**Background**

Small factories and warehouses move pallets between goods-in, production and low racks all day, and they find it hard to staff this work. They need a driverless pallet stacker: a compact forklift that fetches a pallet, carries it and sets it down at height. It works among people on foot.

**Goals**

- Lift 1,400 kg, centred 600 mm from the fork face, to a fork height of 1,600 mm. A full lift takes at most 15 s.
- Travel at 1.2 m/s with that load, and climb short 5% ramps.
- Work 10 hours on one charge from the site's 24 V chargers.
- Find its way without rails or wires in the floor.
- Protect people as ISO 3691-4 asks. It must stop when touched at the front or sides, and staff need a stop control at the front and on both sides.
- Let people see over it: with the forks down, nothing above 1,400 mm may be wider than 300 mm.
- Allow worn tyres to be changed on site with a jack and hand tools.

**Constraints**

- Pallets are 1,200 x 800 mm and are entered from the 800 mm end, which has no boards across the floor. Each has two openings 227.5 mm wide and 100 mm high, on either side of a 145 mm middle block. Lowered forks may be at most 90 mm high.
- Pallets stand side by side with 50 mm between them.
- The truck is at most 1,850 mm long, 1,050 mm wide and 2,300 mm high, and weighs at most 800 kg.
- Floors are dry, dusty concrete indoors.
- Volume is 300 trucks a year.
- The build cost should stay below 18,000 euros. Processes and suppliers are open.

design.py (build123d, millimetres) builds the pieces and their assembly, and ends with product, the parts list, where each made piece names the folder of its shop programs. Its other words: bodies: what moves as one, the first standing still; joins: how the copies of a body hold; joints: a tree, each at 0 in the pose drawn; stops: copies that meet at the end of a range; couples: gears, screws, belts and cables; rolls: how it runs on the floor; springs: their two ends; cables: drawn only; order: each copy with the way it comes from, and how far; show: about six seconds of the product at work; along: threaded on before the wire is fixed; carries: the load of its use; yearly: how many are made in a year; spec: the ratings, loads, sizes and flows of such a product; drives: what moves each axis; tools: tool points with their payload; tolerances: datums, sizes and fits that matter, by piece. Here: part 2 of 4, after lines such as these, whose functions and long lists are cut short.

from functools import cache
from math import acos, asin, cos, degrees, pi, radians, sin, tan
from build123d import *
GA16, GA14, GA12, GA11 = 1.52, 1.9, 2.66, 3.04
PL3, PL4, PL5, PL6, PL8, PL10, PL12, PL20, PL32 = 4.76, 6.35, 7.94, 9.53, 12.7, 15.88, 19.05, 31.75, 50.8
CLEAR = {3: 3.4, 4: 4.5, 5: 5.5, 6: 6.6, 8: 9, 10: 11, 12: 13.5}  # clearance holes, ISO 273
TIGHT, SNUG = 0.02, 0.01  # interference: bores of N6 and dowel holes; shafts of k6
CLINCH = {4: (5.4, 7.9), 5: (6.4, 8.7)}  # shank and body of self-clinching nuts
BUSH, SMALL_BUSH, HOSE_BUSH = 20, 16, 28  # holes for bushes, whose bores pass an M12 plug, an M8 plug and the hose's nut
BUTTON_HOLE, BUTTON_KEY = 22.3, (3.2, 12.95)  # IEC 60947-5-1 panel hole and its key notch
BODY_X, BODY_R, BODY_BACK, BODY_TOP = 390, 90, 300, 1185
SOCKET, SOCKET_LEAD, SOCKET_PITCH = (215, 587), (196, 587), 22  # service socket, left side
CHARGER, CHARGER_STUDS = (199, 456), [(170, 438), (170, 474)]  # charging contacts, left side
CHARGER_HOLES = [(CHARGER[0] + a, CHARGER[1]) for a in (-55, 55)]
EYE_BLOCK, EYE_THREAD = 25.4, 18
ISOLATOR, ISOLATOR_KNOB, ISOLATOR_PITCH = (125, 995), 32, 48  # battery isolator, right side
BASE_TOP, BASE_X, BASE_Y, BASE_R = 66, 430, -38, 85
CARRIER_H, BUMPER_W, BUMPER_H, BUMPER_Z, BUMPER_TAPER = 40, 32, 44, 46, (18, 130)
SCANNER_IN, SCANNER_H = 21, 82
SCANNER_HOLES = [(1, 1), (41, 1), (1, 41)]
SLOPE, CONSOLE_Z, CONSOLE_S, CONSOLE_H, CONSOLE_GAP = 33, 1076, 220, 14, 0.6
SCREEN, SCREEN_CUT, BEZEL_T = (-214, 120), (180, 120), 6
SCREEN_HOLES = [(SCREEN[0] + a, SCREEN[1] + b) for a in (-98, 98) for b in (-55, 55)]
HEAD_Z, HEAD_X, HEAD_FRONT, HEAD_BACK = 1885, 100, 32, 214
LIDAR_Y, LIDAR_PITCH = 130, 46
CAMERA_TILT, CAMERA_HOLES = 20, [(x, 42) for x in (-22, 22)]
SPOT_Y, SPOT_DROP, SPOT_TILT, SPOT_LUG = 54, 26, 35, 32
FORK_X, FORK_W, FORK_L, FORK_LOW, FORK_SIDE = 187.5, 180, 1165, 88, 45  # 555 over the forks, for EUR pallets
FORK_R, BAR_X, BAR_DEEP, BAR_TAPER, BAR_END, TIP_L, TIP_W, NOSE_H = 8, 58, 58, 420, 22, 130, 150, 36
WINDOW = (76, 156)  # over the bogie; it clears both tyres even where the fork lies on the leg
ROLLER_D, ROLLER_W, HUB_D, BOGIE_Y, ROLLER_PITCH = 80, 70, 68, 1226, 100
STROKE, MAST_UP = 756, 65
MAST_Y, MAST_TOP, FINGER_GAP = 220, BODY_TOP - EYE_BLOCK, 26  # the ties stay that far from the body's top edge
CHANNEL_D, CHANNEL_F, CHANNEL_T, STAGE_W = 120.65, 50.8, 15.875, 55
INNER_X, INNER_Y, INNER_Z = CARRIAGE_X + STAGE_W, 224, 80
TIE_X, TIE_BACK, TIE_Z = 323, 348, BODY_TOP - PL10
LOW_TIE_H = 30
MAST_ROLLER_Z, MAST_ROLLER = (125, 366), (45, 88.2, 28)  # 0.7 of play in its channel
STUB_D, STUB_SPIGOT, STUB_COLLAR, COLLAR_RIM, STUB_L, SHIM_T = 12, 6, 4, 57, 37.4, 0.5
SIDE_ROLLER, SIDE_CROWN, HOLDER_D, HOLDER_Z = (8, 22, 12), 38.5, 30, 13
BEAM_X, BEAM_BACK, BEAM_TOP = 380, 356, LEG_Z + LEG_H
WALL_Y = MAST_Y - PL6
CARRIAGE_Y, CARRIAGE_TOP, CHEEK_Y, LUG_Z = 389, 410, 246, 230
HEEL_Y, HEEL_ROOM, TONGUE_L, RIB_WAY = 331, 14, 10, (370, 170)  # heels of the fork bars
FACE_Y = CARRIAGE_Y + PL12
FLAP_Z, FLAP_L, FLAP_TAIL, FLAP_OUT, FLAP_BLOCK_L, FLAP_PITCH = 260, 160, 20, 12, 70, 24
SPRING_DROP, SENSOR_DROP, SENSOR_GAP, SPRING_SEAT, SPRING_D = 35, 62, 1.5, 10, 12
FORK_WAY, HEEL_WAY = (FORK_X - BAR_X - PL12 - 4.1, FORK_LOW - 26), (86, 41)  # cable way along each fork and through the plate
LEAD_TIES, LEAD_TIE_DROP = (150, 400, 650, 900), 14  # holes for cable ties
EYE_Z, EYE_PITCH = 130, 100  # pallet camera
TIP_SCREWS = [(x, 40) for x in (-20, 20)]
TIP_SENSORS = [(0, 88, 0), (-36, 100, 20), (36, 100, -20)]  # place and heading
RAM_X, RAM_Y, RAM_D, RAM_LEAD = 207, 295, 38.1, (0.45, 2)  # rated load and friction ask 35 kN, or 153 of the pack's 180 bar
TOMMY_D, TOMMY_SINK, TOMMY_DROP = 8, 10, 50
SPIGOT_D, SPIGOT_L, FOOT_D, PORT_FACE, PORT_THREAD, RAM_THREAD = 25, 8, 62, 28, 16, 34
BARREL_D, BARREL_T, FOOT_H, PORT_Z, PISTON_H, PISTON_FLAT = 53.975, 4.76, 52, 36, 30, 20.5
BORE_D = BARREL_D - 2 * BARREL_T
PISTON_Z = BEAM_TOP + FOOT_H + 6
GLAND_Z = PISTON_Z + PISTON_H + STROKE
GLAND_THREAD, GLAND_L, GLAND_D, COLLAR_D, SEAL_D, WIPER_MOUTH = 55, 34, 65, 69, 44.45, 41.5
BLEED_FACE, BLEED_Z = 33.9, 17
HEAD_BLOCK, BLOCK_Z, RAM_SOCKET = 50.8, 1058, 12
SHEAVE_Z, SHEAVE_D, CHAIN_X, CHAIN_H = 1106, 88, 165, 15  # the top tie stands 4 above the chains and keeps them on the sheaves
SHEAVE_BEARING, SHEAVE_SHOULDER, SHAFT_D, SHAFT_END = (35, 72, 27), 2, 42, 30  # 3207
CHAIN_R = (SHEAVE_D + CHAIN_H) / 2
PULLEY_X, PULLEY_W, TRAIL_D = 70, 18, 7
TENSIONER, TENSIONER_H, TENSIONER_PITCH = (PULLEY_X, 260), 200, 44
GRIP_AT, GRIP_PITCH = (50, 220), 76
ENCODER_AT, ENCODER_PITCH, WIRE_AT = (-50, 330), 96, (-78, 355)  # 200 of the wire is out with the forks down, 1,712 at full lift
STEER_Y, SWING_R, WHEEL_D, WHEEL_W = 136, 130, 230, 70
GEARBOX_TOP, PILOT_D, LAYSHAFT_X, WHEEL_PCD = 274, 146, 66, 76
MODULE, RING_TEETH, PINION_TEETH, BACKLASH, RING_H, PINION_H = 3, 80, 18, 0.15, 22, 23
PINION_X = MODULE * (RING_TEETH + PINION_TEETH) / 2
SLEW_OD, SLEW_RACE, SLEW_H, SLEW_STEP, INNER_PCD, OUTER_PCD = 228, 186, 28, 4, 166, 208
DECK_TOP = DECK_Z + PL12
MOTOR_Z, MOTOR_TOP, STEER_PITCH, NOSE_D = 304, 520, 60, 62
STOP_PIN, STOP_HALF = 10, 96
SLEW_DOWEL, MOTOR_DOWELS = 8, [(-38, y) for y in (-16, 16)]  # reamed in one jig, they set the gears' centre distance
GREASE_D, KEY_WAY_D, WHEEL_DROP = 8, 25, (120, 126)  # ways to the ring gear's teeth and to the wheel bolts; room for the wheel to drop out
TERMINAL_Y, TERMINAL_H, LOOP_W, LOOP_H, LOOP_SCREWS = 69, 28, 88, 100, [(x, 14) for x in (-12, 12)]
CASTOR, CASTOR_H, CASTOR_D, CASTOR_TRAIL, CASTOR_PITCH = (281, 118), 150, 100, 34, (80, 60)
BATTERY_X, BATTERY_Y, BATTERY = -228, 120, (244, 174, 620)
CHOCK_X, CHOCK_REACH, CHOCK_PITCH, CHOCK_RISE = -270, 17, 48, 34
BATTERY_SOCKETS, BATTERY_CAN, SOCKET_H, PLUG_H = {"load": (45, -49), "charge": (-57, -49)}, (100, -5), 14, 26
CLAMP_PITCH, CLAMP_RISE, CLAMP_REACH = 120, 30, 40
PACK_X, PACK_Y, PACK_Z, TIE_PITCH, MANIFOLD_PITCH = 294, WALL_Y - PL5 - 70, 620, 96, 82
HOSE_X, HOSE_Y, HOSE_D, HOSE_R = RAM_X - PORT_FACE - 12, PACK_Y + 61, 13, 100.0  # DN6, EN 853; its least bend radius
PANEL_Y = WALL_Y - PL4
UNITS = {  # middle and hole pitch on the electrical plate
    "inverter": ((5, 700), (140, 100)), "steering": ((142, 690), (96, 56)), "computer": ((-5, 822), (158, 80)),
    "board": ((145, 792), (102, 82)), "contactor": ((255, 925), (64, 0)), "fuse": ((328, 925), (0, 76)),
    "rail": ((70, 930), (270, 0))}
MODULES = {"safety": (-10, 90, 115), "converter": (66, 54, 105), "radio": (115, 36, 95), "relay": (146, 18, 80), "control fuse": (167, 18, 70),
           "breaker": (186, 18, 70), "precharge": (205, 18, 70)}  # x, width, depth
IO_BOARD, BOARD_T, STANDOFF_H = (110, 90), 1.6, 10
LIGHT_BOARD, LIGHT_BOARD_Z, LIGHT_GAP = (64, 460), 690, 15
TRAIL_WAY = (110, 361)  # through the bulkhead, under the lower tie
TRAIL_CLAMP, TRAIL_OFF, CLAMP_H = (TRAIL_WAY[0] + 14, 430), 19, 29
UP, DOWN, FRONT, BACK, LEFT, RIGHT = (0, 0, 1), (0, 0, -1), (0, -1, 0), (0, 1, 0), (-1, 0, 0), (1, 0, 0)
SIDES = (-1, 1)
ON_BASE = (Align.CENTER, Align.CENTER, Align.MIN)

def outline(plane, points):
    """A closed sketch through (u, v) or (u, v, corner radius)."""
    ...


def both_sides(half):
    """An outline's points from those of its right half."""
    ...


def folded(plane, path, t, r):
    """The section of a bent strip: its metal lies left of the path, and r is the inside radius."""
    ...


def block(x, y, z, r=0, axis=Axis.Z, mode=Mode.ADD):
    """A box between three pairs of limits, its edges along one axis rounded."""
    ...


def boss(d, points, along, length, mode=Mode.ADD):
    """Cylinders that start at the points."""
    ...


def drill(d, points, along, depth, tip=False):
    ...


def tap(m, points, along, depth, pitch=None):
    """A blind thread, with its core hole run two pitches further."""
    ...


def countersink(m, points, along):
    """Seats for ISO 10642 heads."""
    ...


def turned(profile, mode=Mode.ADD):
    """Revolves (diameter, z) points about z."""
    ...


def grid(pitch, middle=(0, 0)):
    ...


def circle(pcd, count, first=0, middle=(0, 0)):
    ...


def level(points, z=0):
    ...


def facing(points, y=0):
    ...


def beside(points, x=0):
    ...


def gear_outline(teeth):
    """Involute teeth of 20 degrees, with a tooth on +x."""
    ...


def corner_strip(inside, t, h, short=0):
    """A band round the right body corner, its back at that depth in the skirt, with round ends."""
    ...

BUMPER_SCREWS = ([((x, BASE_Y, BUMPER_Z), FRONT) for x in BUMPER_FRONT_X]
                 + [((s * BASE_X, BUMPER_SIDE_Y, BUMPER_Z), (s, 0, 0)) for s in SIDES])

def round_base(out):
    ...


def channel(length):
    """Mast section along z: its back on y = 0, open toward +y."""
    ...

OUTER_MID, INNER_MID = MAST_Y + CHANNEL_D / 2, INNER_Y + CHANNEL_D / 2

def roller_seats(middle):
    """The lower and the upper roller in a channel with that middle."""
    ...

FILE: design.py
def stub_holes(side):
    return [(side * (y - INNER_MID), 0, z - INNER_Z) for y, z in roller_seats(OUTER_MID)]


def inner_channel(side):
    """The stubs' holes are blind, so the side rollers' track stays whole."""
    channel(TIE_Z - INNER_Z)
    drill(STUB_D, stub_holes(side), BACK, STUB_SPIGOT + 0.5, tip=True)


@cache
def make_left_inner_channel():
    with BuildPart() as part:
        inner_channel(-1)
    return part.part


@cache
def make_right_inner_channel():
    with BuildPart() as part:
        inner_channel(1)
    return part.part


@cache
def make_top_tie():
    """Set back between the channels, so that it can't shear fingers on the body's edge"""
    inside, front = INNER_X - CHANNEL_F, MAST_Y + FINGER_GAP
    with BuildPart() as part:
        extrude(outline(Plane.XY, both_sides([(inside - 4, front, 8), (inside, INNER_Y), (TIE_X, INNER_Y, 3), (TIE_X, TIE_BACK, 4)])), PL10)
        rams = [(s * RAM_X, RAM_Y, PL10) for s in SIDES]
        drill(CLEAR[12], rams, DOWN, PL10)
        countersink(12, rams, DOWN)
    return part.part


@cache
def make_lower_tie():
    """Also the flag of both limit switches; at full lift it stays below the body's edge"""
    with BuildPart() as part:
        Box(2 * (INNER_X - CHANNEL_F), LOW_TIE_H, PL6, align=(Align.CENTER, Align.MIN, Align.MIN))
    return part.part


GROOVE_Z, GROOVE_D, GROOVE_W = STUB_COLLAR + MAST_ROLLER[2], 42.5, 1.85
SIDE_AXIS = SIDE_CROWN - SIDE_ROLLER[1] / 2


@cache
def make_roller_stub():
    """Pin of a mast roller, welded round its collar, grooved for a DIN 471 ring and bored for the side roller's holder"""
    d, z, bore = MAST_ROLLER[0] + SNUG, -STUB_SPIGOT, HOLDER_D - TIGHT
    with BuildPart() as part:
        turned([(0, z), (STUB_D - 1.15, z), (STUB_D - 0.15, z + 0.5), (STUB_D - 0.15, 0), (COLLAR_RIM, 0), (COLLAR_RIM, STUB_COLLAR), (d, STUB_COLLAR), (d, GROOVE_Z),
                (GROOVE_D, GROOVE_Z), (GROOVE_D, GROOVE_Z + GROOVE_W), (d, GROOVE_Z + GROOVE_W), (d, STUB_L - 0.5), (d - 1, STUB_L),
                (bore + 1, STUB_L), (bore, STUB_L - 0.5), (bore, HOLDER_Z - SHIM_T), (0, HOLDER_Z - SHIM_T)])
    return part.part


@cache
def make_side_roller_holder():
    """Carries the roller that takes the side thrust on the channel's web; shims under it set the play"""
    pin, d, width = SIDE_ROLLER
    with BuildPart() as part:
        turned([(0, HOLDER_Z), (HOLDER_D - 1, HOLDER_Z), (HOLDER_D, HOLDER_Z + 0.5), (HOLDER_D, STUB_L), (0, STUB_L)])
        block((-width / 2 - 0.1, width / 2 + 0.1), (-d / 2 - 0.5, d / 2 + 0.5), (SIDE_AXIS - d / 2 - 0.5, STUB_L), mode=Mode.SUBTRACT)
        boss(pin, [(-width, 0, SIDE_AXIS)], RIGHT, 2 * width)
    return part.part


FORK_UNDER = FORK_LOW - PL4
HEEL_Z = FORK_UNDER - BAR_DEEP
SPRING_AT = [(s * FORK_X, FLAP_Z - SPRING_DROP) for s in SIDES]
SENSOR_AT = [(s * FORK_X, FLAP_Z - SENSOR_DROP) for s in SIDES]


ENCODER_HOLES = grid((0, ENCODER_PITCH), ENCODER_AT)
FLAP_HOLES = [hole for s in SIDES for hole in grid((FLAP_PITCH, 0), (s * FORK_X, FLAP_Z))]
HEEL_WAYS = [(s * HEEL_WAY[0], HEEL_WAY[1]) for s in SIDES]


@cache
def make_carriage_plate():
    """Straddles the fork bars and the tongue of each fork, which run through it unbroken"""
    x, bar = FORK_X + FORK_W / 2 + 8, BAR_X + PL12
    with BuildPart() as part:
        notch = [(-bar, HEEL_Z), (-bar, FORK_UNDER), (-BAR_X, FORK_UNDER), (-BAR_X, FORK_LOW), (BAR_X, FORK_LOW), (BAR_X, FORK_UNDER), (bar, FORK_UNDER), (bar, HEEL_Z)]
        extrude(outline(Plane.XZ, both_sides([(FORK_X + u, z) for u, z in notch] + [(x, HEEL_Z, 10), (x, CARRIAGE_TOP, 30)])), -PL12)
        block((-30, 30), (0, PL12), (EYE_Z - 14, EYE_Z + 14), 6, Axis.Y, Mode.SUBTRACT)
        drill(4, facing(grid((EYE_PITCH, 0), (0, EYE_Z))), BACK, PL12)
        drill(4, facing(grid((GRIP_PITCH, 0), GRIP_AT)), BACK, PL12)
        drill(5, facing(ENCODER_HOLES), BACK, PL12)
        drill(CLEAR[6], facing(FLAP_HOLES), BACK, PL12)
        drill(12, facing(SENSOR_AT), BACK, PL12)
        drill(SMALL_BUSH, facing(HEEL_WAYS), BACK, PL12)
        drill(SPRING_D + 0.5, facing(SPRING_AT, PL12), FRONT, SPRING_SEAT)
    return part.part


def fork_bar(upright):
    """A bar under the fork and, in one piece with it, that upright behind the carriage plate; the heel between them is as wide as the bar is deep."""
    end = FACE_Y + FORK_L - TIP_L - 20
    blade = [(HEEL_Y, HEEL_Z, 6), (FACE_Y + BAR_TAPER, HEEL_Z), (end, FORK_UNDER - BAR_END), (end, FORK_UNDER), (CARRIAGE_Y, FORK_UNDER)]
    extrude(outline(Plane.YZ, blade + upright), PL12 / 2, both=True)


@cache
def make_carriage_cheek():
    """A fork's outer bar; its upright carries two rollers"""
    top, low = CARRIAGE_TOP - 4, BEAM_TOP + 7
    with BuildPart() as part:
        fork_bar([(CARRIAGE_Y, top), (CHEEK_Y, top, 20), (CHEEK_Y, low, 20), (HEEL_Y, low, 12)])
        drill(STUB_D, beside(roller_seats(INNER_MID), -PL12 / 2), RIGHT, PL12)
    return part.part


@cache
def make_chain_lug():
    with BuildPart() as part:
        y = CARRIAGE_Y - RAM_Y - CHAIN_R
        extrude(outline(Plane.XY, both_sides([(18, -17, 12), (34, y)])), PL12)
        drill(CLEAR[12], [(0, 0, 0)], UP, PL12)
    return part.part


@cache
def make_fork():
    """An inverted channel, with a window over the load rollers; its tongue passes under the carriage plate and is welded on both sides of it."""
    x = FORK_W / 2
    with BuildPart() as part:
        extrude(folded(Plane.XZ, both_sides([(x, -FORK_SIDE), (x, 0)]), PL4, FORK_R), -(FORK_L - TIP_L))
        block((0.3 - BAR_X, BAR_X - 0.3), (-PL12 - TONGUE_L, 0), (-PL4, 0))
        with BuildSketch():
            with Locations((0, BOGIE_Y - FACE_Y)):
                RectangleRounded(*WINDOW, 16)
        extrude(amount=-PL4, mode=Mode.SUBTRACT)
    return part.part


TIE_WAYS = [(FACE_Y + y, FORK_UNDER - LEAD_TIE_DROP) for y in LEAD_TIES]


@cache
def make_fork_bar():
    """A fork's inner bar; its upright spreads the moment up the plate, and the tip's lead is tied along it"""
    top = CARRIAGE_TOP - 10
    with BuildPart() as part:
        fork_bar([(CARRIAGE_Y, top), (CARRIAGE_Y - 18, top), (HEEL_Y, FLAP_Z)])
        drill(SMALL_BUSH, beside([RIB_WAY], -PL12 / 2), RIGHT, PL12)
        drill(6, beside(TIE_WAYS, -PL12 / 2), RIGHT, PL12)
    return part.part


@cache
def make_fork_tip():
    with BuildPart() as part:
        extrude(outline(Plane.XY, both_sides([(FORK_W / 2, 0), (TIP_W / 2, TIP_L, 10 + PL3)])), -PL4)
        drill(CLEAR[5], level(TIP_SCREWS), DOWN, PL4)
        countersink(5, level(TIP_SCREWS), DOWN)
    return part.part


@cache
def make_fork_nose():
    """Wall of the hollow tip, with an opening for each beam"""
    with BuildPart() as part:
        extrude(folded(Plane.XY, both_sides([(FORK_W / 2 - 0.1, 0.55), (TIP_W / 2, TIP_L)]), PL3, 10), -NOSE_H)
        for x, w in ((0, 26), (-45, 14), (45, 14)):
            block((x - w / 2, x + w / 2), (TIP_L - PL3, TIP_L), (-26, -10), 5, Axis.Y, Mode.SUBTRACT)
    return part.part


TIP_SEATS = [Pos(x, y) * Rot(0, 0, turn) for x, y, turn in TIP_SENSORS]
TIP_HOLES = [tuple((seat * Pos(0, v)).position)[:2] for seat in TIP_SEATS for v in (-12.7, 6)]


@cache
def make_sensor_plate():
    with BuildPart() as part:
        extrude(outline(Plane.XY, both_sides([(34, 28, 6), (50, 80, 6), (50, 114, 6)])), -PL4)
        drill(5, level(TIP_SCREWS), DOWN, PL4)
        drill(3, level(TIP_HOLES), DOWN, PL4)
    return part.part


FLAP_PIVOT, FLAP_WEB, LOCATOR_DROP = PL12 / 2, 16, SPRING_DROP + 3.4
FLAP_EAR = (FLAP_PIVOT - FLAP_TAIL * sin(radians(FLAP_OUT))) / cos(radians(FLAP_OUT))
SWITCH_FACE = FLAP_PIVOT + FLAP_WEB - GA12 - SENSOR_GAP


@cache
def make_pallet_flap():
    """The pallet tips it upright, where its ears stop it; the switch is sure to be on for the last 12 of its 33 mm"""
    x = FLAP_BLOCK_L / 2 + 0.5 + GA12
    with BuildPart() as part:
        extrude(folded(Plane.XY.offset(-FLAP_L), both_sides([(x, -FLAP_PIVOT), (x, FLAP_WEB)]), GA12, 3), FLAP_L + FLAP_TAIL)
        extrude(outline(Plane.YZ, [(-FLAP_PIVOT, -FLAP_L / 4), (-FLAP_EAR, FLAP_TAIL), (-FLAP_PIVOT, FLAP_TAIL)]), x, both=True, mode=Mode.SUBTRACT)
        drill(6.2, [(-x, 0, 0)], RIGHT, 2 * x)
        drill(6.35, [(0, FLAP_WEB, -LOCATOR_DROP)], FRONT, GA12)
    return part.part


@cache
def make_flap_block():
    """Screwed to the carriage plate from behind"""
    with BuildPart() as part:
        Box(FLAP_BLOCK_L, PL12, PL12)
        for s in SIDES:
            tap(5, [(s * FLAP_BLOCK_L / 2, 0, 0)], (-s, 0, 0), 12)
        drill(6, facing(grid((FLAP_PITCH, 0)), -PL12 / 2), BACK, PL12)
    return part.part


SPRING_L = SPRING_SEAT + FLAP_PIVOT + (FLAP_WEB - GA12) / cos(radians(FLAP_OUT)) + (SPRING_DROP - SPRING_D / 2) * tan(radians(FLAP_OUT))
SPRING_WIRE, SPRING_FREE = 1.1, 50


@cache
def make_flap_spring():
    with BuildPart() as part:
        turned([(SPRING_D - 2 * SPRING_WIRE, 0), (SPRING_D, 0), (SPRING_D, SPRING_L), (SPRING_D - 2 * SPRING_WIRE, SPRING_L)])
    return part.part


# ---------------------------------------------------------------- lift cylinders and crosshead
BARREL_Z, COLLAR_Z, COLLAR_SOCKET = BEAM_TOP + FOOT_H, GLAND_Z - 16, 12
RAM_Z, RAM_TOP = PISTON_Z + PISTON_H, BLOCK_Z + RAM_SOCKET
SEAL_Z, WIPER_Z, ORING_Z = 22, 36, 27  # in the gland
ORING_BORE, ORING_ROOT, NUT_RELIEF, GLAND_RELIEF, COLLAR_BORE = 57, 53.9, 56, 52.5, 47


@cache
def make_cylinder_foot():
    """Closes the barrel; its port is M14 x 1.5 with a flat seat, ISO 9974-1."""
    top = FOOT_H + 6
    with BuildPart() as part:
        turned([(0, -SPIGOT_L), (SPIGOT_D - 2.3, -SPIGOT_L), (SPIGOT_D - 0.3, 1 - SPIGOT_L), (SPIGOT_D - 0.3, 0), (FOOT_D, 0), (FOOT_D, FOOT_H),
                (BORE_D - 0.3, FOOT_H), (BORE_D - 0.3, top - 1), (BORE_D - 2.3, top), (0, top)])
        tap(12, [(0, 0, -SPIGOT_L)], UP, 21)
        drill(24, [(0, 0, top)], DOWN, 8)
        drill(8, [(0, 0, top)], DOWN, top - PORT_Z + 4, tip=True)
        port = [(PORT_FACE, 0, PORT_Z)]
        drill(24, port, RIGHT, 4)
        tap(14, port, LEFT, PORT_THREAD - 1, 1.5)
        drill(6, port, LEFT, PORT_FACE - 1)
    return part.part


@cache
def make_cylinder_barrel():
    """Honed tube."""
    length = COLLAR_Z + COLLAR_SOCKET - BARREL_Z
    with BuildPart() as part:
        turned([(BORE_D, 0), (BARREL_D, 0), (BARREL_D, length), (BORE_D, length)])
    return part.part


@cache
def make_cylinder_collar():
    """Takes the gland: thread below, O-ring bore above; a screw bleeds the air from under it."""
    top, socket = 16 + GLAND_L, BARREL_D + 0.2
    with BuildPart() as part:
        turned([(socket, 0), (COLLAR_D, 0), (COLLAR_D, top), (ORING_BORE + 1, top), (ORING_BORE, top - 1), (ORING_BORE, 36), (GLAND_THREAD, 35), (GLAND_THREAD, 19),
                (NUT_RELIEF, 19), (NUT_RELIEF, 15), (COLLAR_BORE, 15), (COLLAR_BORE, COLLAR_SOCKET), (socket, COLLAR_SOCKET)])
        drill(11, [(BLEED_FACE, 0, BLEED_Z)], RIGHT, 2)
        drill(5, [(BLEED_FACE, 0, BLEED_Z)], LEFT, 12)
    return part.part


@cache
def make_gland():
    """Guides the ram and carries rod seal, wiper and O-ring; its mouth is open for the wiper's lip, as in ISO 6195 A; two holes take a pin spanner."""
    bore, top, land, nose = RAM_D + 0.075, GLAND_L + 8, ORING_BORE - 0.1, GLAND_THREAD - 3
    with BuildPart() as part:
        turned([(bore, 0), (nose, 0), (nose, 4), (GLAND_THREAD, 5.5), (GLAND_THREAD, 17), (GLAND_RELIEF, 17), (GLAND_RELIEF, 21), (land, 21),
                (land, ORING_Z - 1.5), (ORING_ROOT, ORING_Z - 1.5), (ORING_ROOT, ORING_Z + 1.5), (land, ORING_Z + 1.5), (land, GLAND_L), (GLAND_D, GLAND_L), (GLAND_D, top),
                (WIPER_MOUTH, top), (WIPER_MOUTH, WIPER_Z + 4), (SEAL_D, WIPER_Z + 4), (SEAL_D, WIPER_Z),
                (bore, WIPER_Z), (bore, SEAL_Z + 6), (SEAL_D, SEAL_Z + 6), (SEAL_D, SEAL_Z), (bore, SEAL_Z)])
        drill(4, level(circle(GLAND_THREAD, 2), top), DOWN, 4)
    return part.part


@cache
def make_wiper():
    """Its lip stands out of the gland."""
    with BuildPart() as part:
        turned([(RAM_D + 0.5, 0), (SEAL_D + 0.2, 0), (SEAL_D + 0.2, 3.2), (WIPER_MOUTH - 0.5, 3.2), (RAM_D + 1, 8), (RAM_D - 0.4, 8), (RAM_D + 0.5, 3.2)])
    return part.part


@cache
def make_ram():
    """Hard-chromed rod, tapped M12 at both ends. A tommy bar holds it by the cross hole, which stays above the gland; the seals go on over a lead-in and its countersunk mouths."""
    length = RAM_TOP - RAM_Z + 4
    with BuildPart() as part:
        turned([(0, 0), (RAM_D, 0), (RAM_D, length - RAM_LEAD[1]), (RAM_D - 2 * RAM_LEAD[0], length), (0, length)])
        tap(12, [(0, 0, 0)], UP, RAM_THREAD)
        tap(12, [(0, 0, length)], DOWN, RAM_THREAD)
        with Locations(*[Plane((0, s * RAM_D / 2, length - TOMMY_DROP), z_dir=(0, s, 0)) for s in SIDES]):
            CounterSinkHole(TOMMY_D / 2, TOMMY_SINK / 2, RAM_D, counter_sink_angle=90)
    return part.part


@cache
def make_guide_piston():
    """Bronze guide and end stop; oil passes it along two flats."""
    d = BORE_D - 0.3
    with BuildPart() as part:
        turned([(20, 0), (d - 2, 0), (d, 1), (d, PISTON_H - 1), (d - 2, PISTON_H), (RAM_D + 0.075, PISTON_H), (RAM_D + 0.075, PISTON_H - 4), (CLEAR[12], PISTON_H - 4), (CLEAR[12], 13), (20, 13)])
        block((-PISTON_FLAT, PISTON_FLAT), (-d, d), (0, PISTON_H), mode=Mode.INTERSECT)
    return part.part


@cache
def make_ram_head():
    """Sits on a ram, under the top tie, and takes one end of the sheave shaft."""
    top = TIE_Z - BLOCK_Z
    with BuildPart() as part:
        Box(HEAD_BLOCK, HEAD_BLOCK, top, align=ON_BASE)
        drill(RAM_D + 0.175, [(0, 0, 0)], UP, RAM_SOCKET)
        drill(CLEAR[12], [(0, 0, 0)], UP, top)
        drill(SHAFT_END, [(-HEAD_BLOCK / 2, 0, SHEAVE_Z - BLOCK_Z)], RIGHT, HEAD_BLOCK)
    return part.part


SEAT_X, NECK_X = CHAIN_X - SHEAVE_BEARING[2] / 2, RAM_X - HEAD_BLOCK / 2
PULLEY_GROOVES = (PULLEY_X - PULLEY_W / 2 - 2.1, PULLEY_X + PULLEY_W / 2 + 0.25)


@cache
def make_sheave_shaft():
    """The ram bolts pass through its ends; two DIN 471 rings place the cable pulley."""
    d, end = SHAFT_END - 0.04, RAM_X + HEAD_BLOCK / 2 - 2
    half = [(SHAFT_D, SEAT_X), (SHEAVE_BEARING[0] + SNUG, SEAT_X), (SHEAVE_BEARING[0] + SNUG, NECK_X - 0.2), (d, NECK_X - 0.2), (d, end - 1), (d - 2, end), (0, end)]
    grooves = [p for z in PULLEY_GROOVES for p in ((SHAFT_D, z), (39.5, z), (39.5, z + 1.85), (SHAFT_D, z + 1.85))]
    with BuildPart() as part:
        turned([(u, -z) for u, z in half[::-1]] + grooves + half)
        drill(CLEAR[12], [(0, -SHAFT_END / 2, s * RAM_X) for s in SIDES], BACK, SHAFT_END)
    return part.part


@cache
def make_sheave():
    """For BL523 leaf chain of 39 kN, from stock tempered to 30 HRC; z = 0 is the chain's middle. Its shoulder lies between the bearing and the ram head, which hold it both ways."""
    _, seat, width = SHEAVE_BEARING
    z, rim = width / 2, SHEAVE_D + 12
    with BuildPart() as part:
        turned([(66, -z - SHEAVE_SHOULDER), (rim, -z - SHEAVE_SHOULDER), (rim, -9), (SHEAVE_D, -9), (SHEAVE_D, 9), (rim, 9), (rim, z), (seat + 1, z), (seat - TIGHT, z - 0.5), (seat - TIGHT, -z), (66, -z)])
    return part.part


@cache
def make_cable_pulley():
    """Leads the carriage's cable beside the chains."""
    z, tread = PULLEY_W / 2, 2 * CHAIN_R - TRAIL_D
    with BuildPart() as part:
        turned([(SHAFT_D + 0.3, -z), (tread + 16, -z), (tread + 16, -4.5), (tread, -4.5), (tread, 4.5), (tread + 16, 4.5), (tread + 16, z), (SHAFT_D + 0.3, z)])
    return part.part


# ---------------------------------------------------------------- steering gears
STEER_SHAFT, KEY_W, KEY_TO = 20, 6, 12.8  # DIN 6885


@cache
def make_ring_gear():
    with BuildPart() as part:
        extrude(gear_outline(RING_TEETH), RING_H, dir=UP)
        turned([(0, 0), (PILOT_D + 1, 0), (PILOT_D, 0.5), (PILOT_D, RING_H - 0.5), (PILOT_D + 1, RING_H), (0, RING_H)], Mode.SUBTRACT)
        drill(CLEAR[8], level(circle(INNER_PCD, 6)), UP, RING_H)
    return part.part


@cache
def make_steering_pinion():
    with BuildPart() as part:
        extrude(gear_outline(PINION_TEETH), PINION_H, dir=UP)
        turned([(0, 0), (STEER_SHAFT, 0), (STEER_SHAFT, PINION_H - 0.5), (STEER_SHAFT + 1, PINION_H), (0, PINION_H)], Mode.SUBTRACT)
        block((0, KEY_TO), (-KEY_W / 2, KEY_W / 2), (0, PINION_H), mode=Mode.SUBTRACT)
    return part.part


# ---------------------------------------------------------------- standard parts
HEADS = {"ISO4762": {3: 5.5, 4: 7, 5: 8.5, 6: 10, 8: 13, 10: 16, 12: 18}, "ISO7380": {3: 5.7, 4: 7.6, 5: 9.5, 6: 10.5, 8: 14}}
KEYS = {3: 2.5, 4: 3, 5: 4, 6: 5, 8: 6, 10: 8, 12: 10}
NUTS = {"M3 lock": (3, 5.5, 4), "M6": (6, 10, 3), "M6 lock": (6, 10, 7), "M12": (12, 18, 10.8), "M12 thin": (12, 18, 6), "M22": (22, 25, 4)}


def hexagon(flats, z, h, mode=Mode.ADD):
    extrude(outline(Plane.XY.offset(z), circle(flats / cos(pi / 6), 6)), h, mode=mode)


@cache
def make_screw(standard, m, length):
    with BuildPart() as part:
        if standard == "ISO4762":
            d, top = HEADS[standard][m], m
            head = [(m, 0), (d, 0), (d, 0.9 * m), (0.9 * d, top)]
        elif standard == "ISO7380":
            d, top = HEADS[standard][m], 0.55 * m
            head = [(m, 0), (d, 0), (d, 0.08 * m), (0.75 * d, 0.38 * m), (0.45 * d, top)]
        else:
            top, head = 0, [(m, -0.62 * m), (2.24 * m, 0)]
        turned([(0, -length), (m - 1.2, -length), (m, 0.6 - length), *head, (0, top)])
        hexagon(KEYS[m] * (1 if standard == "ISO4762" else 0.8), top, -0.4 * m, Mode.SUBTRACT)
    return part.part


@cache
def make_nut(size):
    m, flats, h = NUTS[size]
    with BuildPart() as part:
        hexagon(flats, 0, h)
        drill(m, [(0, 0, 0)], UP, h)
    return part.part


@cache
def make_ring(bore, outside, width):
    """Washers, shims, seals and bearing rings."""
    with BuildPart() as part:
        turned([(bore, 0), (outside, 0), (outside, width), (bore, width)])
    return part.part


@cache
def make_bearing(bore, outside, width, ring):
    race = bore + 0.32 * (outside - bore)
    return make_ring(bore, race, width) if ring == "inner" else make_ring(race + 0.06, outside, width)


@cache
def make_circlip(groove, outside, t):
    with BuildPart() as part:
        add(make_ring(groove, outside, t))
        block((0, outside), (-1.5, 1.5), (0, t), mode=Mode.SUBTRACT)
    return part.part


@cache
def make_pin(d, length):
    with BuildPart() as part:
        turned([(0, 0), (d - 1.2, 0), (d, 0.6), (d, length - 0.6), (d - 1.2, length), (0, length)])
    return part.part


@cache
def make_grommet(t):
    bore = SMALL_BUSH - 5
    with BuildPart() as part:
        turned([(bore, -2), (SMALL_BUSH + 4, -2), (SMALL_BUSH + 4, 0), (SMALL_BUSH, 0), (SMALL_BUSH, t), (SMALL_BUSH + 1, t), (SMALL_BUSH - 1, t + 2), (bore, t + 2)])
    return part.part


@cache
def make_guard_plug():
    d, t = KEY_WAY_D, PL3 + 0.7
    with BuildPart() as part:
        turned([(0, 2), (d + 6, 2), (d + 6, 0), (d, 0), (d, -t), (d + 1, -t), (d - 1, -t - 2), (d - 5, -t - 2), (d - 5, 0), (0, 0)])
    return part.part


@cache
def make_o_ring():
    with BuildPart() as part:
        Torus(27.5, 1)
    return part.part


@cache
def make_clinch_nut(m):
    shank, body = CLINCH[m]
    with BuildPart() as part:
        turned([(m, -0.9), (shank, -0.9), (shank, 0), (body, 0), (body, 2), (m, 2)])
    return part.part


@cache
def make_bush(hole, length):
    """Lines a cable's hole in plate."""
    with BuildPart() as part:
        turned([(hole - 4, -length), (hole - 1, -length), (hole, 0.5 - length), (hole, 0), (hole + 4, 0), (hole + 4, 1.5), (hole - 4, 1.5)])
    return part.part


@cache
def make_cable_clamp():
    with BuildPart() as part:
        block((-22, 8), (-8, 8), (0, CLAMP_H), 3)
        drill(CLEAR[5], [(0, 0, 0)], UP, CLAMP_H)
        drill(TRAIL_D, [(TRAIL_WAY[0] - TRAIL_CLAMP[0], -8, TRAIL_OFF)], BACK, 16)
    return part.part


@cache
def make_shoulder_screw():
    with BuildPart() as part:
        turned([(0, -13.5), (5, -13.5), (5, -4), (6, -4), (6, 0), (10, 0), (10, 4.5), (0, 4.5)])
        hexagon(3, 4.5, -2.5, Mode.SUBTRACT)
    return part.part


@cache
def make_board_pillar():
    with BuildPart() as part:
        hexagon(5.5, 0, STANDOFF_H)
        boss(3, [(0, 0, 0)], DOWN, 4.5)
        drill(3, [(0, 0, STANDOFF_H)], DOWN, 7)
    return part.part


@cache
def make_bonded_pillar():
    with BuildPart() as part:
        turned([(0, 0), (20, 0), (20, 1.5), (6, 1.5), (6, LIGHT_GAP), (3, LIGHT_GAP), (3, LIGHT_GAP - 8), (0, LIGHT_GAP - 8)])
    return part.part


@cache
def make_lifting_eye():
    """Its ring swivels into the sling's plane, so that each eye bears 750 kg in any direction; drawn as one"""
    with BuildPart() as part:
        turned([(0, -EYE_THREAD), (12, -EYE_THREAD), (12, 0), (30, 0), (30, 4), (18, 11), (0, 11)])
        with Locations(Pos(0, 0, 27) * Rot(0, 90, 0)):
            Torus(21, 6)
    return part.part


@cache
def make_cable_tensioner():
    """A spring in the tube draws the rod and its grip down, and takes up the chains' stretch and wear; drawn as one at mid travel"""
    reach = RAM_Y - CHAIN_R - TENSIONER[1]
    with BuildPart() as part:
        block((-30, 30), (-10, 10), (0, 4), 4)
        boss(20, [(0, 0, 4)], UP, TENSIONER_H - 70)
        boss(8, [(0, 0, 4)], UP, TENSIONER_H - 4)
        block((-9, 9), (reach - 7, 8), (TENSIONER_H - 24, TENSIONER_H), 3)
        drill(TRAIL_D, [(0, reach, TENSIONER_H)], DOWN, 24)
        drill(CLEAR[5], level(grid((TENSIONER_PITCH, 0))), UP, 4)
    return part.part


@cache
def make_chain_anchor():
    with BuildPart() as part:
        boss(12, [(0, 0, -36)], UP, 58)
        block((-14, 14), (-8, 8), (22, 52), 5, Axis.X)
        block((-8, 8), (-8, 8), (32, 52), mode=Mode.SUBTRACT)
        boss(6, [(-15, 0, 43)], RIGHT, 30)
    return part.part


@cache
def make_port_fitting(tee):
    """Hose union with the burst valve inside; the tee also takes the hose from the pump."""
    with BuildPart() as part:
        turned([(0, -12), (14, -12), (14, 0), (20, 0), (20, 22), (0, 22)])
        hexagon(19, 22, 7)
        boss(13, [(0, 0, 0)], UP, 38)
        if tee:
            boss(13, [(0, 0, 12)], RIGHT, 24)
            drill(6, [(0, 0, 12)], RIGHT, 24)
        drill(6, [(0, 0, -12)], UP, 50)
    return part.part


# ---------------------------------------------------------------- drive unit and castors
AXLE_Z = WHEEL_D / 2
OUTPUT_SEATS = (28, 85.2)


@cache
def make_gearbox_housing():
    with BuildPart() as part:
        boss(248, [(0, 0, WHEEL_D + 6)], UP, GEARBOX_TOP - WHEEL_D - 6)
        boss(PILOT_D - 0.08, [(0, 0, GEARBOX_TOP)], UP, MOTOR_Z - GEARBOX_TOP)
        boss(140, [(42, 0, AXLE_Z)], RIGHT, 62)
        boss(84, [(26, 0, AXLE_Z)], RIGHT, 16)
        block((42, 100), (-34, 34), (AXLE_Z, WHEEL_D + 6), 12)
        drill(106, [(LAYSHAFT_X, 0, 241)], UP, 19)
        drill(38, [(0, 0, 241)], UP, MOTOR_Z)
        drill(20.06, [(LAYSHAFT_X, 0, AXLE_Z + 30)], UP, 100)
        drill(126, [(50, 0, AXLE_Z)], RIGHT, 36)
        drill(68, [(OUTPUT_SEATS[0], 0, AXLE_Z)], RIGHT, 72.2)
        drill(40.4, [(26, 0, AXLE_Z)], RIGHT, 4)
        drill(8, level(circle(INNER_PCD, 6), GEARBOX_TOP), DOWN, 13)
        boss(18, [(80, -34, 205)], FRONT, 6)  # oil level plug
    return part.part


@cache
def make_gearbox_output():
    """Wheel flange, shaft and crown wheel; the teeth are left undrawn"""
    with BuildPart() as part:
        turned([(0, 2), (49, 2), (49.95, 3), (49.95, 12), (100, 12), (100, 25.8), (40, 25.8), (40, 78), (88, 78), (90, 75), (120, 75), (120, 85), (40, 85), (40, 100), (0, 100)])
        drill(10, level(circle(WHEEL_PCD, 5), 12), UP, 14)
    return part.part

@cache
def make_gearbox_layshaft():
    """Helical wheel above, bevel pinion below."""
    with BuildPart() as part:
        turned([(0, AXLE_Z + 45), (13, AXLE_Z + 45), (17, AXLE_Z + 62), (20, AXLE_Z + 64), (20, 241.2), (99.6, 241.2), (99.6, 259), (0, 259)])
    return part.part


@cache
def make_traction_stator():
    with BuildPart() as part:
        turned([(20.06, MOTOR_Z), (140, MOTOR_Z), (140, MOTOR_TOP), (20.06, MOTOR_TOP), (20.06, MOTOR_TOP - 16), (120, MOTOR_TOP - 16), (120, 468),
                (81, 468), (81, 356), (120, 356), (120, MOTOR_Z + 16), (20.06, MOTOR_Z + 16)])
        block((-22, 22), (-TERMINAL_Y, -56), (MOTOR_TOP, MOTOR_TOP + TERMINAL_H), 2)  # terminals
        drill(4, [(x, -TERMINAL_Y, MOTOR_TOP + z) for x, z in LOOP_SCREWS], BACK, 9)
    return part.part


@cache
def make_traction_rotor():
    with BuildPart() as part:
        turned([(0, 242), (31.6, 242), (31.6, 259), (20, 259), (20, MOTOR_Z + 16.2), (28, MOTOR_Z + 16.2), (28, 356), (80, 356), (80, 468), (28, 468),
                (28, MOTOR_TOP - 16.2), (20, MOTOR_TOP - 16.2), (20, MOTOR_TOP + 60), (0, MOTOR_TOP + 60)])
    return part.part


@cache
def make_traction_brake():
    with BuildPart() as part:
        turned([(20.4, 0), (110, 0), (110, 6), (92, 6), (92, 12), (110, 12), (110, 44), (20.4, 44)])
    return part.part


@cache
def make_shaft_encoder():
    with BuildPart() as part:
        turned([(20.4, 0), (58, 0), (58, 32, 3), (0, 32), (0, 18), (20.4, 18)])
        boss(12, [(0, 0, 25)], FRONT, 36)
    return part.part


@cache
def make_drive_wheel():
    x = WHEEL_W / 2
    with BuildPart() as part:
        turned([(50, 2), (174, 2), (178, -x), (194, -x), (194, x), (178, x), (174, 12), (50, 12)])
        drill(CLEAR[10], level(circle(WHEEL_PCD, 5), 2), UP, 10)
    return part.part


@cache
def make_drive_tyre():
    x = WHEEL_W / 2
    with BuildPart() as part:
        turned([(194, -x), (WHEEL_D, -x, 6), (WHEEL_D, x, 6), (194, x)])
    return part.part


def slew_race(play):
    return [(SLEW_RACE + play, 12), (SLEW_RACE + 6 + play, 16), (SLEW_RACE + play, 20)]


@cache
def make_slewing_inner_ring():
    with BuildPart() as part:
        turned([(PILOT_D, 0), (SLEW_RACE, 0), *slew_race(0), (SLEW_RACE, SLEW_H), (PILOT_D, SLEW_H)])
        drill(CLEAR[8], level(circle(INNER_PCD, 6)), UP, SLEW_H)
        drill(14.5, level(circle(INNER_PCD, 6), SLEW_H), DOWN, 6)
        drill(STOP_PIN, [(0, -INNER_PCD / 2, SLEW_H)], DOWN, 18)
    return part.part


@cache
def make_slewing_outer_ring():
    top = SLEW_STEP + SLEW_H
    with BuildPart() as part:
        turned([(SLEW_RACE + 0.1, SLEW_STEP), *slew_race(0.1), (SLEW_RACE + 0.1, top), (SLEW_OD, top), (SLEW_OD, SLEW_STEP)])
        drill(10, level(circle(OUTER_PCD, 6, 30), top), DOWN, 22)
        hole, slot = circle(OUTER_PCD, 2, 60)
        drill(SLEW_DOWEL + 0.04, level([hole], top), DOWN, 14)
        with BuildSketch(Plane.XY.offset(top)):
            with Locations(slot):
                SlotOverall(SLEW_DOWEL + 1.5, SLEW_DOWEL + 0.04, rotation=60)
        extrude(amount=-14, mode=Mode.SUBTRACT)
    return part.part


PINION_Z = GEARBOX_TOP + 1
NOSE_L = DECK_TOP - PINION_Z - PINION_H - 4


@cache
def make_steering_motor():
    """Planetary reducer, motor and absolute encoder, one above the other."""
    with BuildPart() as part:
        block((-44, 40), (-40, 40), (0, 10), 6)
        boss(NOSE_D, [(0, 0, 0)], DOWN, NOSE_L)
        boss(70, [(0, 0, 10)], UP, 78)
        boss(66, [(0, 0, 88)], UP, 118)
        boss(54, [(0, 0, 206)], UP, 30)
        block((-14, 14), (-44, -28), (170, 200), 2)
        drill(25.06, [(0, 0, -NOSE_L)], UP, NOSE_L + 30)
        drill(CLEAR[6], level(grid((STEER_PITCH, STEER_PITCH))), UP, 10)
        drill(6.04, level(MOTOR_DOWELS[:1]), UP, 10)
        with BuildSketch():
            with Locations(MOTOR_DOWELS[1]):
                SlotOverall(7.5, 6.04, rotation=90)
        extrude(amount=10, mode=Mode.SUBTRACT)
    return part.part


@cache
def make_steering_shaft():
    """The reducer's output, with its key."""
    with BuildPart() as part:
        turned([(0, 0.5), (STEER_SHAFT - 1, 0.5), (STEER_SHAFT - 0.02, 1), (STEER_SHAFT - 0.02, PINION_H), (25, PINION_H), (25, PINION_H + NOSE_L + 33.8), (0, PINION_H + NOSE_L + 33.8)])
        block((6, KEY_TO - 0.3), (0.02 - KEY_W / 2, KEY_W / 2 - 0.02), (3, PINION_H - 2))
        drill(6, [(0, 0, 0)], UP, 18)
    return part.part


@cache
def make_castor_flange():
    with BuildPart() as part:
        block((-51, 51), (-41, 41), (CASTOR_H - 6, CASTOR_H), 8)
        turned([(0, 124), (40, 124), (40, 128), (30, 128), (30, 136), (72, 136), (72, CASTOR_H - 6), (0, CASTOR_H - 6)])
        drill(CLEAR[8], level(grid(CASTOR_PITCH), CASTOR_H), DOWN, 6)
    return part.part


@cache
def make_castor_fork():
    """Yoke, legs, axle and the two polyurethane springs."""
    with BuildPart() as part:
        turned([(30.1, 135.9), (76, 135.9), (76, 120), (40.4, 120), (40.4, 128.1), (30.1, 128.1)])
        leg = [(-26, 121), (26, 121), (CASTOR_TRAIL + 18, 36, 12), (-34, 36, 10), (-44, 60)]
        for s in SIDES:
            extrude(outline(Plane.YZ.offset(s * 22.2), leg), 3, both=True)
            boss(22, [(s * 11.5, -32, 56)], UP, 65)
        boss(12, [(-29, CASTOR_TRAIL, CASTOR_D / 2)], RIGHT, 58)
    return part.part


@cache
def make_castor_wheel():
    with BuildPart() as part:
        turned([(12.06, -19), (30, -19), (34, -12), (72, -12), (76, -18), (CASTOR_D, -18, 5), (CASTOR_D, 18, 5), (76, 18), (72, 12), (34, 12), (30, 19), (12.06, 19)])
    return part.part


# ---------------------------------------------------------------- sensors, lights and controls
@cache
def make_bumper():
    """Pressure-sensitive rubber edge on its own rail, supplied bent."""
    with BuildPart() as part:
        extrude(folded(Plane.XY.offset(BUMPER_Z), round_base(PL3 + BUMPER_W), BUMPER_W, BASE_R + PL3), BUMPER_H / 2, both=True)
        faces = part.faces().filter_by(Plane.XY)
        outer = [e for f in faces for e in f.edges() if max(abs(e.center().X) - BASE_X, BASE_Y - e.center().Y) > PL3 + BUMPER_W - 1
                 or e.geom_type == GeomType.CIRCLE and e.radius > BASE_R + BUMPER_W]
        fillet(outer, 19)
        x, (across, along) = BASE_X + PL3 + BUMPER_W, BUMPER_TAPER
        for s in SIDES:
            extrude(outline(Plane.XY, [(s * x, BODY_BACK - along), (s * x, BODY_BACK), (s * (x - across), BODY_BACK)]), BASE_TOP + 10, mode=Mode.SUBTRACT)
        for point, way in BUMPER_SCREWS:
            drill(6, [Vector(point) + Vector(way) * PL3], way, 12)
    return part.part


@cache
def make_safety_scanner():
    """Hangs head down; its beam sweeps 58 below its base."""
    with BuildPart() as part:
        block((-32, 32), (-32, 32), (-40, 0), 14)
        turned([(0, -40), (68, -40), (68, -46), (56, -SCANNER_H + 6), (58, -SCANNER_H + 6), (58, -SCANNER_H, 3), (0, -SCANNER_H)])
        drill(4, [(a - SCANNER_IN, b - SCANNER_IN, 0) for a, b in SCANNER_HOLES], DOWN, 9)
    return part.part


@cache
def make_lidar():
    """Stands on the head"""
    with BuildPart() as part:
        block((-33, 33), (-33, 33), (0, 26), 9)
        turned([(0, 26), (64, 26), (64, 31), (56, 58), (60, 58), (60, 65, 3), (0, 65)])
        drill(4, level(grid((LIDAR_PITCH, LIDAR_PITCH))), UP, 9)
    return part.part


@cache
def make_head_camera():
    with BuildPart() as part:
        block((-38, 38), (20, 64), (0, 50), 5, Axis.Y)
        drill(12, [(x, 20, 32) for x in (-22, 0, 22)], BACK, 1.5)
        drill(4, level(CAMERA_HOLES), UP, 8)
    return part.part


@cache
def make_pallet_camera():
    """Looks between the forks"""
    with BuildPart() as part:
        block((-40, 40), (-17, 17), (0, 28), 8)
        block((-57, 57), (-8, 8), (0, 4), 4)
        drill(CLEAR[4], level(grid((EYE_PITCH, 0))), UP, 4)
    return part.part


SPOT_FACE = -78


@cache
def make_spot_housing():
    """Finned case; the origin is the pivot of its lug, and it shines toward -y."""
    with BuildPart() as part:
        with BuildSketch(Plane.XZ.offset(-SPOT_FACE)):
            with Locations((0, -4)):
                RectangleRounded(96, 50, 22)
        extrude(amount=-22)
        with BuildSketch(Plane.XZ.offset(-SPOT_FACE - 22)):
            with Locations((0, -4)):
                RectangleRounded(84, 42, 18)
        extrude(amount=-32)
        for x in (-32, -23, 23, 32):
            block((x - 2, x + 2), (SPOT_FACE + 32, 0), (-30, 30), mode=Mode.SUBTRACT)
        block((-SPOT_LUG / 2, SPOT_LUG / 2), (-40, 9), (-9, 9), 8, Axis.X)
        drill(CLEAR[6], [(-SPOT_LUG / 2, 0, 0)], RIGHT, SPOT_LUG)
    return part.part


@cache
def make_spot_lens():
    with BuildPart() as part:
        with BuildSketch(Plane.XZ.offset(-SPOT_FACE)):
            with Locations((0, -4)):
                RectangleRounded(86, 40, 18)
        extrude(amount=3)
        fillet(part.edges().group_by(Axis.Y)[0], 2)
    return part.part


@cache
def make_antenna():
    """Elbow rod on a bulkhead stud; the rod stands along +y."""
    with BuildPart() as part:
        turned([(0, -10), (6, -10), (6, 0), (18, 0), (18, 8), (10, 9), (10, 44, 3), (0, 44)])
        boss(9.5, [(0, 0, 38)], BACK, 30)
        boss(12, [(0, 30, 38)], BACK, 96)
        fillet(part.edges().group_by(Axis.Y)[-1], 3)
    return part.part


@cache
def make_speaker():
    """Voice alarm behind the column's grille: cone, amplifier and message store in one can"""
    with BuildPart() as part:
        turned([(40, 0), (48, 0), (48, 4), (44, 4), (44, 30, 2), (0, 30), (0, 8), (14, 8)])
    return part.part


def operator(head, keyed=True):
    """A 22 mm panel device: threaded barrel behind z = 0, that head in front."""
    turned([(0, -38), (18, -38), (18, -26), (22, -26), (22, 0), *head])
    if keyed:
        block((-1.5, 1.5), (10, 12.7), (-2, 0), 1.3)


@cache
def make_stop_button():
    with BuildPart() as part:
        operator([(30, 0), (30, 12), (22, 12), (22, 17), (40, 17), (40, 29, 4), (20, 32), (0, 32)], keyed=False)
    return part.part


@cache
def make_stop_collar():
    with BuildPart() as part:
        turned([(BUTTON_HOLE, 0), (54, 0), (54, 3), (48, 7), (34, 7), (34, 2), (BUTTON_HOLE, 2)])
    return part.part


@cache
def make_push_button():
    with BuildPart() as part:
        operator([(29, 0), (29, 6), (24, 7), (24, 10, 2), (0, 10)])
    return part.part


@cache
def make_selector():
    with BuildPart() as part:
        operator([(29, 0), (29, 8), (25, 10), (0, 10)])
        with Locations(Rot(0, 0, 45)):
            block((-3.5, 3.5), (-12, 12), (10, 24), 3)
    return part.part


@cache
def make_key_switch():
    with BuildPart() as part:
        operator([(29, 0), (29, 8), (20, 12), (0, 12)])
        block((-1.2, 1.2), (-4, 4), (12, 20))
        boss(22, [(-2, 0, 28)], RIGHT, 4)
    return part.part


@cache
def make_screen():
    with BuildPart() as part:
        block((-105, 105), (-68, 68), (0, BEZEL_T), 6)
        block((-89, 89), (-59, 59), (-32, 0), 5)
        block((-77, 77), (-44, 48), (BEZEL_T - 1, BEZEL_T), mode=Mode.SUBTRACT)
        drill(CLEAR[3], [(x - SCREEN[0], s - SCREEN[1], 0) for x, s in SCREEN_HOLES], UP, BEZEL_T)
    return part.part


@cache
def make_screen_glass():
    with BuildPart() as part:
        block((-77, 77), (-44, 48), (BEZEL_T - 1, BEZEL_T - 0.2))
    return part.part


@cache
def make_led_strip():
    """Behind a corner light"""
    with BuildPart() as part:
        add(corner_strip(PL3 + 3, 3, 10, 4))
    return part.part


@cache
def make_service_socket():
    with BuildPart() as part:
        block((-30, 30), (-18, 18), (0, 3), 3)
        block((-27, 14), (-14, 14), (3, 9), 3)
        drill(CLEAR[4], level(grid((0, SOCKET_PITCH), (22, 0))), UP, 3)
    return part.part


@cache
def make_charging_block():
    with BuildPart() as part:
        block((-64, 64), (-38, 38), (0, 5), 5)
        drill(CLEAR[4], [(y - CHARGER[0], 0, 0) for y, _ in CHARGER_HOLES], UP, 5)
        studs = [(y - CHARGER[0], z - CHARGER[1], 5) for y, z in CHARGER_STUDS]
        boss(13.4, studs, DOWN, 13)  # sleeves keep the studs off the steel
        drill(8, studs, DOWN, 13)
    return part.part


@cache
def make_charging_strip():
    with BuildPart() as part:
        block((-56, 56), (-10, 10), (5, 9), 3)
        boss(8, [(CHARGER_STUDS[0][0] - CHARGER[0], 0, 5)], DOWN, 18)
    return part.part


# ---------------------------------------------------------------- lift and fork sensors, battery, power pack and control gear
@cache
def make_proximity_switch():
    """M12 x 1; its face is at z = 0."""
    with BuildPart() as part:
        turned([(0, 0), (12, 0), (12, 50), (9, 50), (9, 55), (0, 55)])
    return part.part


@cache
def make_tip_sensor():
    with BuildPart() as part:
        block((-7, 7), (-18, 13), (-17, 0), 1.5)
        boss(9, [(0, 13, -8.5)], BACK, 1)
        drill(3.2, [(0, v, 0) for v in (-12.7, 6)], DOWN, 17)
    return part.part


WIRE_OUTLET = (WIRE_AT[0] - ENCODER_AT[0], -48, CARRIAGE_Y - WIRE_AT[1])


@cache
def make_wire_encoder():
    """On the back of the carriage plate; its wire runs down to the cross beam."""
    with BuildPart() as part:
        block((-14, 14), (-56, 56), (0, 4), 4)
        block((-38, 38), (-38, 38), (0, 41), 8)
        boss(10, [WIRE_OUTLET], BACK, 12)
        drill(CLEAR[5], level(grid((0, ENCODER_PITCH))), UP, 4)
    return part.part


@cache
def make_wire_eye():
    with BuildPart() as part:
        turned([(0, -10), (5, -10), (5, 0), (10, 0), (10, 4), (4, 14), (0, 14)])
    return part.part


@cache
def make_cable_grip():
    with BuildPart() as part:
        block((-46, 46), (-12, 12), (0, 4), 3)
        block((-28, 28), (-12, 12), (4, 26), 3)
        drill(CLEAR[4], level(grid((GRIP_PITCH, 0))), UP, 4)
    return part.part


CAN_H, CHOCK_SCREW = 12, (CHOCK_X - BATTERY_X, -BATTERY[1] / 2, CHOCK_RISE - PL6)


@cache
def make_battery():
    """Steel case with grips low down and near the top to draw it out by, sockets for load and charger, and a CAN socket."""
    x, y, h = BATTERY[0] / 2, BATTERY[1] / 2, BATTERY[2]
    with BuildPart() as part:
        block((-x, x), (-y, y), (0, h), 5)
        for a, b in BATTERY_SOCKETS.values():
            block((a - 22, a + 22), (b - 32, b + 32), (h, h + SOCKET_H), 3)
            block((a - 18, a + 18), (b - 28, b + 28), (h + 2, h + SOCKET_H), 8, mode=Mode.SUBTRACT)
        boss(14, level([BATTERY_CAN], h), UP, CAN_H)
        for z in (70, h - 80):
            block((-60, 60), (-y, -y + 24), (z, z + 30), 8, Axis.Y, Mode.SUBTRACT)
        drill(6, level(grid((CLAMP_PITCH / 2, 0), (0, WALL_Y - CLAMP_REACH - BATTERY_Y)), h), DOWN, 12)
        drill(6, [CHOCK_SCREW], BACK, 12)
    return part.part


@cache
def make_battery_plug():
    """Two poles, with a handle to pull it by; it is a tight push in its socket."""
    with BuildPart() as part:
        block((-18 - TIGHT, 18 + TIGHT), (-28, 28), (2 - SOCKET_H, 0), 8)
        block((-22, 22), (-32, 32), (0, PLUG_H), 3)
        block((-5, 5), (-28, 28), (PLUG_H, PLUG_H + 20), 4, Axis.X)
        block((-5, 5), (-22, 22), (PLUG_H, PLUG_H + 14), mode=Mode.SUBTRACT)
    return part.part


@cache
def make_isolator():
    """Behind the side panel, with its knob outside; z = 0 is the panel's inner face."""
    with BuildPart() as part:
        block((-28, 28), (-31, 31), (-48, 0), 8)
        boss(ISOLATOR_KNOB, [(0, 0, 0)], UP, PL4 + 8)
        block((-4, 4), (-15, 15), (PL4 + 8, PL4 + 26), 3)
        boss(12, [(0, y, -48) for y in (-14, 14)], DOWN, 14)
        drill(5, level(grid((0, ISOLATOR_PITCH))), DOWN, 10)
    return part.part


TIE_HOLES = grid((TIE_PITCH, TIE_PITCH))


@cache
def make_pump_manifold():
    """Gear pump, relief and check valves, with the lowering valve's coil and the pressure sensor in front, and an elbow that turns the outlet down."""
    with BuildPart() as part:
        block((-58, 58), (-58, 70), (-34, 34), 3)
        boss(36, [(20, -58, 0)], FRONT, 46)
        boss(20, [(-28, -58, 0)], FRONT, 22)
        boss(18, [(-22, -58, 22)], FRONT, 34)
        boss(17, [(-58, HOSE_Y - PACK_Y, 0)], LEFT, PACK_X - HOSE_X - 50)
        boss(15, [(HOSE_X - PACK_X, HOSE_Y - PACK_Y, 0)], DOWN, 30)
        drill(CLEAR[6], level(TIE_HOLES, 34), DOWN, 68)
        drill(8, facing(grid((MANIFOLD_PITCH, 0)), 70), FRONT, 16)
    return part.part


@cache
def make_pump_motor():
    with BuildPart() as part:
        turned([(0, 34), (114, 34), (114, 190), (104, 206), (0, 206)])
        block((-58, 58), (-58, 58), (34, 44), 8)
        drill(CLEAR[6], level(TIE_HOLES, 34), UP, 10)
        boss(12, [(a, -25, 206) for a in (-22, 22)], UP, 14)
    return part.part


@cache
def make_oil_tank():
    with BuildPart() as part:
        block((-76, 76), (-68, 68), (-260, -50), 18)
        block((-73, 73), (-65, 65), (-257, -53), 15, mode=Mode.SUBTRACT)
        block((-58, 58), (-58, 58), (-50, -34), 8)
        drill(6, level(TIE_HOLES, -34), DOWN, 15)
        boss(24, [(-44, -68, -72)], FRONT, 16)  # filler and breather
    return part.part


def flanged_unit(name, size, depth):
    """A case on a 4 mm foot that reaches out to its screws."""
    holes = grid(UNITS[name][1])
    x, y = (max(s / 2, p / 2 + 6) for s, p in zip(size, UNITS[name][1]))
    block((-x, x), (-y, y), (0, 4), 3)
    block((-size[0] / 2, size[0] / 2), (-size[1] / 2, size[1] / 2), (4, depth), 3)
    drill(CLEAR[4], level(holes), UP, 4)


@cache
def make_inverter():
    with BuildPart() as part:
        flanged_unit("inverter", (124, 112), 46)
        boss(13, [(x, -36, 46) for x in (-25, -5, 15)] + [(x, y, 46) for x in (20, 44) for y in (0, 36)], UP, 10)
        block((-54, -8), (24, 48), (46, 58), 2)
    return part.part


@cache
def make_steering_drive():
    with BuildPart() as part:
        flanged_unit("steering", (82, 68), 34)
        block((-34, 34), (-30, -18), (34, 44))
        block((-34, 34), (18, 30), (34, 44))
    return part.part


@cache
def make_computer():
    with BuildPart() as part:
        flanged_unit("computer", (144, 104), 50)
        for x in range(-63, 64, 14):
            block((x - 2, x + 2), (-28, 28), (50, 60))
        for y in (-40, 40):
            block((-68, 68), (y - 7, y + 7), (50, 54), 2)  # sockets
    return part.part


@cache
def make_contactor():
    with BuildPart() as part:
        flanged_unit("contactor", (48, 76), 58)
        boss(12, [(0, y, 58) for y in (-22, 22)], UP, 12)
    return part.part


@cache
def make_fuse():
    with BuildPart() as part:
        flanged_unit("fuse", (34, 62), 58)
        boss(12, [(0, y, 58) for y in (-22, 22)], UP, 12)
    return part.part


@cache
def make_din_rail():
    """EN 60715, 35 x 7.5."""
    with BuildPart() as part:
        extrude(folded(Plane.YZ, [(-17.5, 6.5), (-13.5, 6.5), (-13.5, 0), (13.5, 0), (13.5, 6.5), (17.5, 6.5)], 1, 0.5), UNITS["rail"][1][0] / 2 + 10, both=True)
        drill(CLEAR[4], level(grid(UNITS["rail"][1])), UP, 1)
    return part.part


@cache
def make_rail_module(width, depth):
    """Clips onto the 35 mm rail, with a row of terminals at top and bottom."""
    with BuildPart() as part:
        block((-width / 2, width / 2), (-42, 42), (4, depth - 18))
        block((-width / 2, width / 2), (-26, 26), (depth - 18, depth))
        block((-width / 2, width / 2), (-17.5, 17.5), (6.5, 7.5), mode=Mode.SUBTRACT)
        block((-width / 2, width / 2), (-15.5, 15.5), (4, 6.5), mode=Mode.SUBTRACT)
    return part.part


# ---------------------------------------------------------------- places
def on(points, way):
    """Places whose z points that way; where it lies level, their y points up."""
    across = RIGHT if abs(way[2]) == 1 else Vector(UP).cross(Vector(way))
    return [Plane(p, x_dir=across, z_dir=way).location for p in points]


def outward(x, points):
    """The same places on the left and on the right, facing out; a negative x faces them in."""
    return [at for s in SIDES for at in on(beside(points, s * abs(x)), (s if x > 0 else -s, 0, 0))]


def wall(y, *points):
    return on(facing(points or [(0, 0)], y), FRONT)


def on_rail(name):
    x, width, depth = MODULES[name]
    return wall(PANEL_Y, (x, RAIL_Z))[0] * make_rail_module(width, depth)


MAST, FORKS, DRIVE, HEAD = Pos(0, 0, MAST_UP), Pos(0, 0, 2 * MAST_UP), Pos(0, STEER_Y, 0), Pos(0, 0, HEAD_Z)
CONSOLE = Pos(0, 0, CONSOLE_Z) * Rot(SLOPE, 0, 0)
SPOT = HEAD * Pos(0, SPOT_Y, -SPOT_DROP) * Rot(SPOT_TILT, 0, 0)
WHEEL = on([(0, STEER_Y, AXLE_Z)], RIGHT)[0]
PINION = Pos(PINION_X, STEER_Y, PINION_Z) * Rot(0, 0, 180 / PINION_TEETH)
PACK = Pos(PACK_X, PACK_Y, PACK_Z)
LEFT_PANEL = Plane((-BODY_X, 0, 0), x_dir=BACK, z_dir=LEFT).location
HANDS = [Rot(0, 180, 0), Rot(0, 0, 0)]
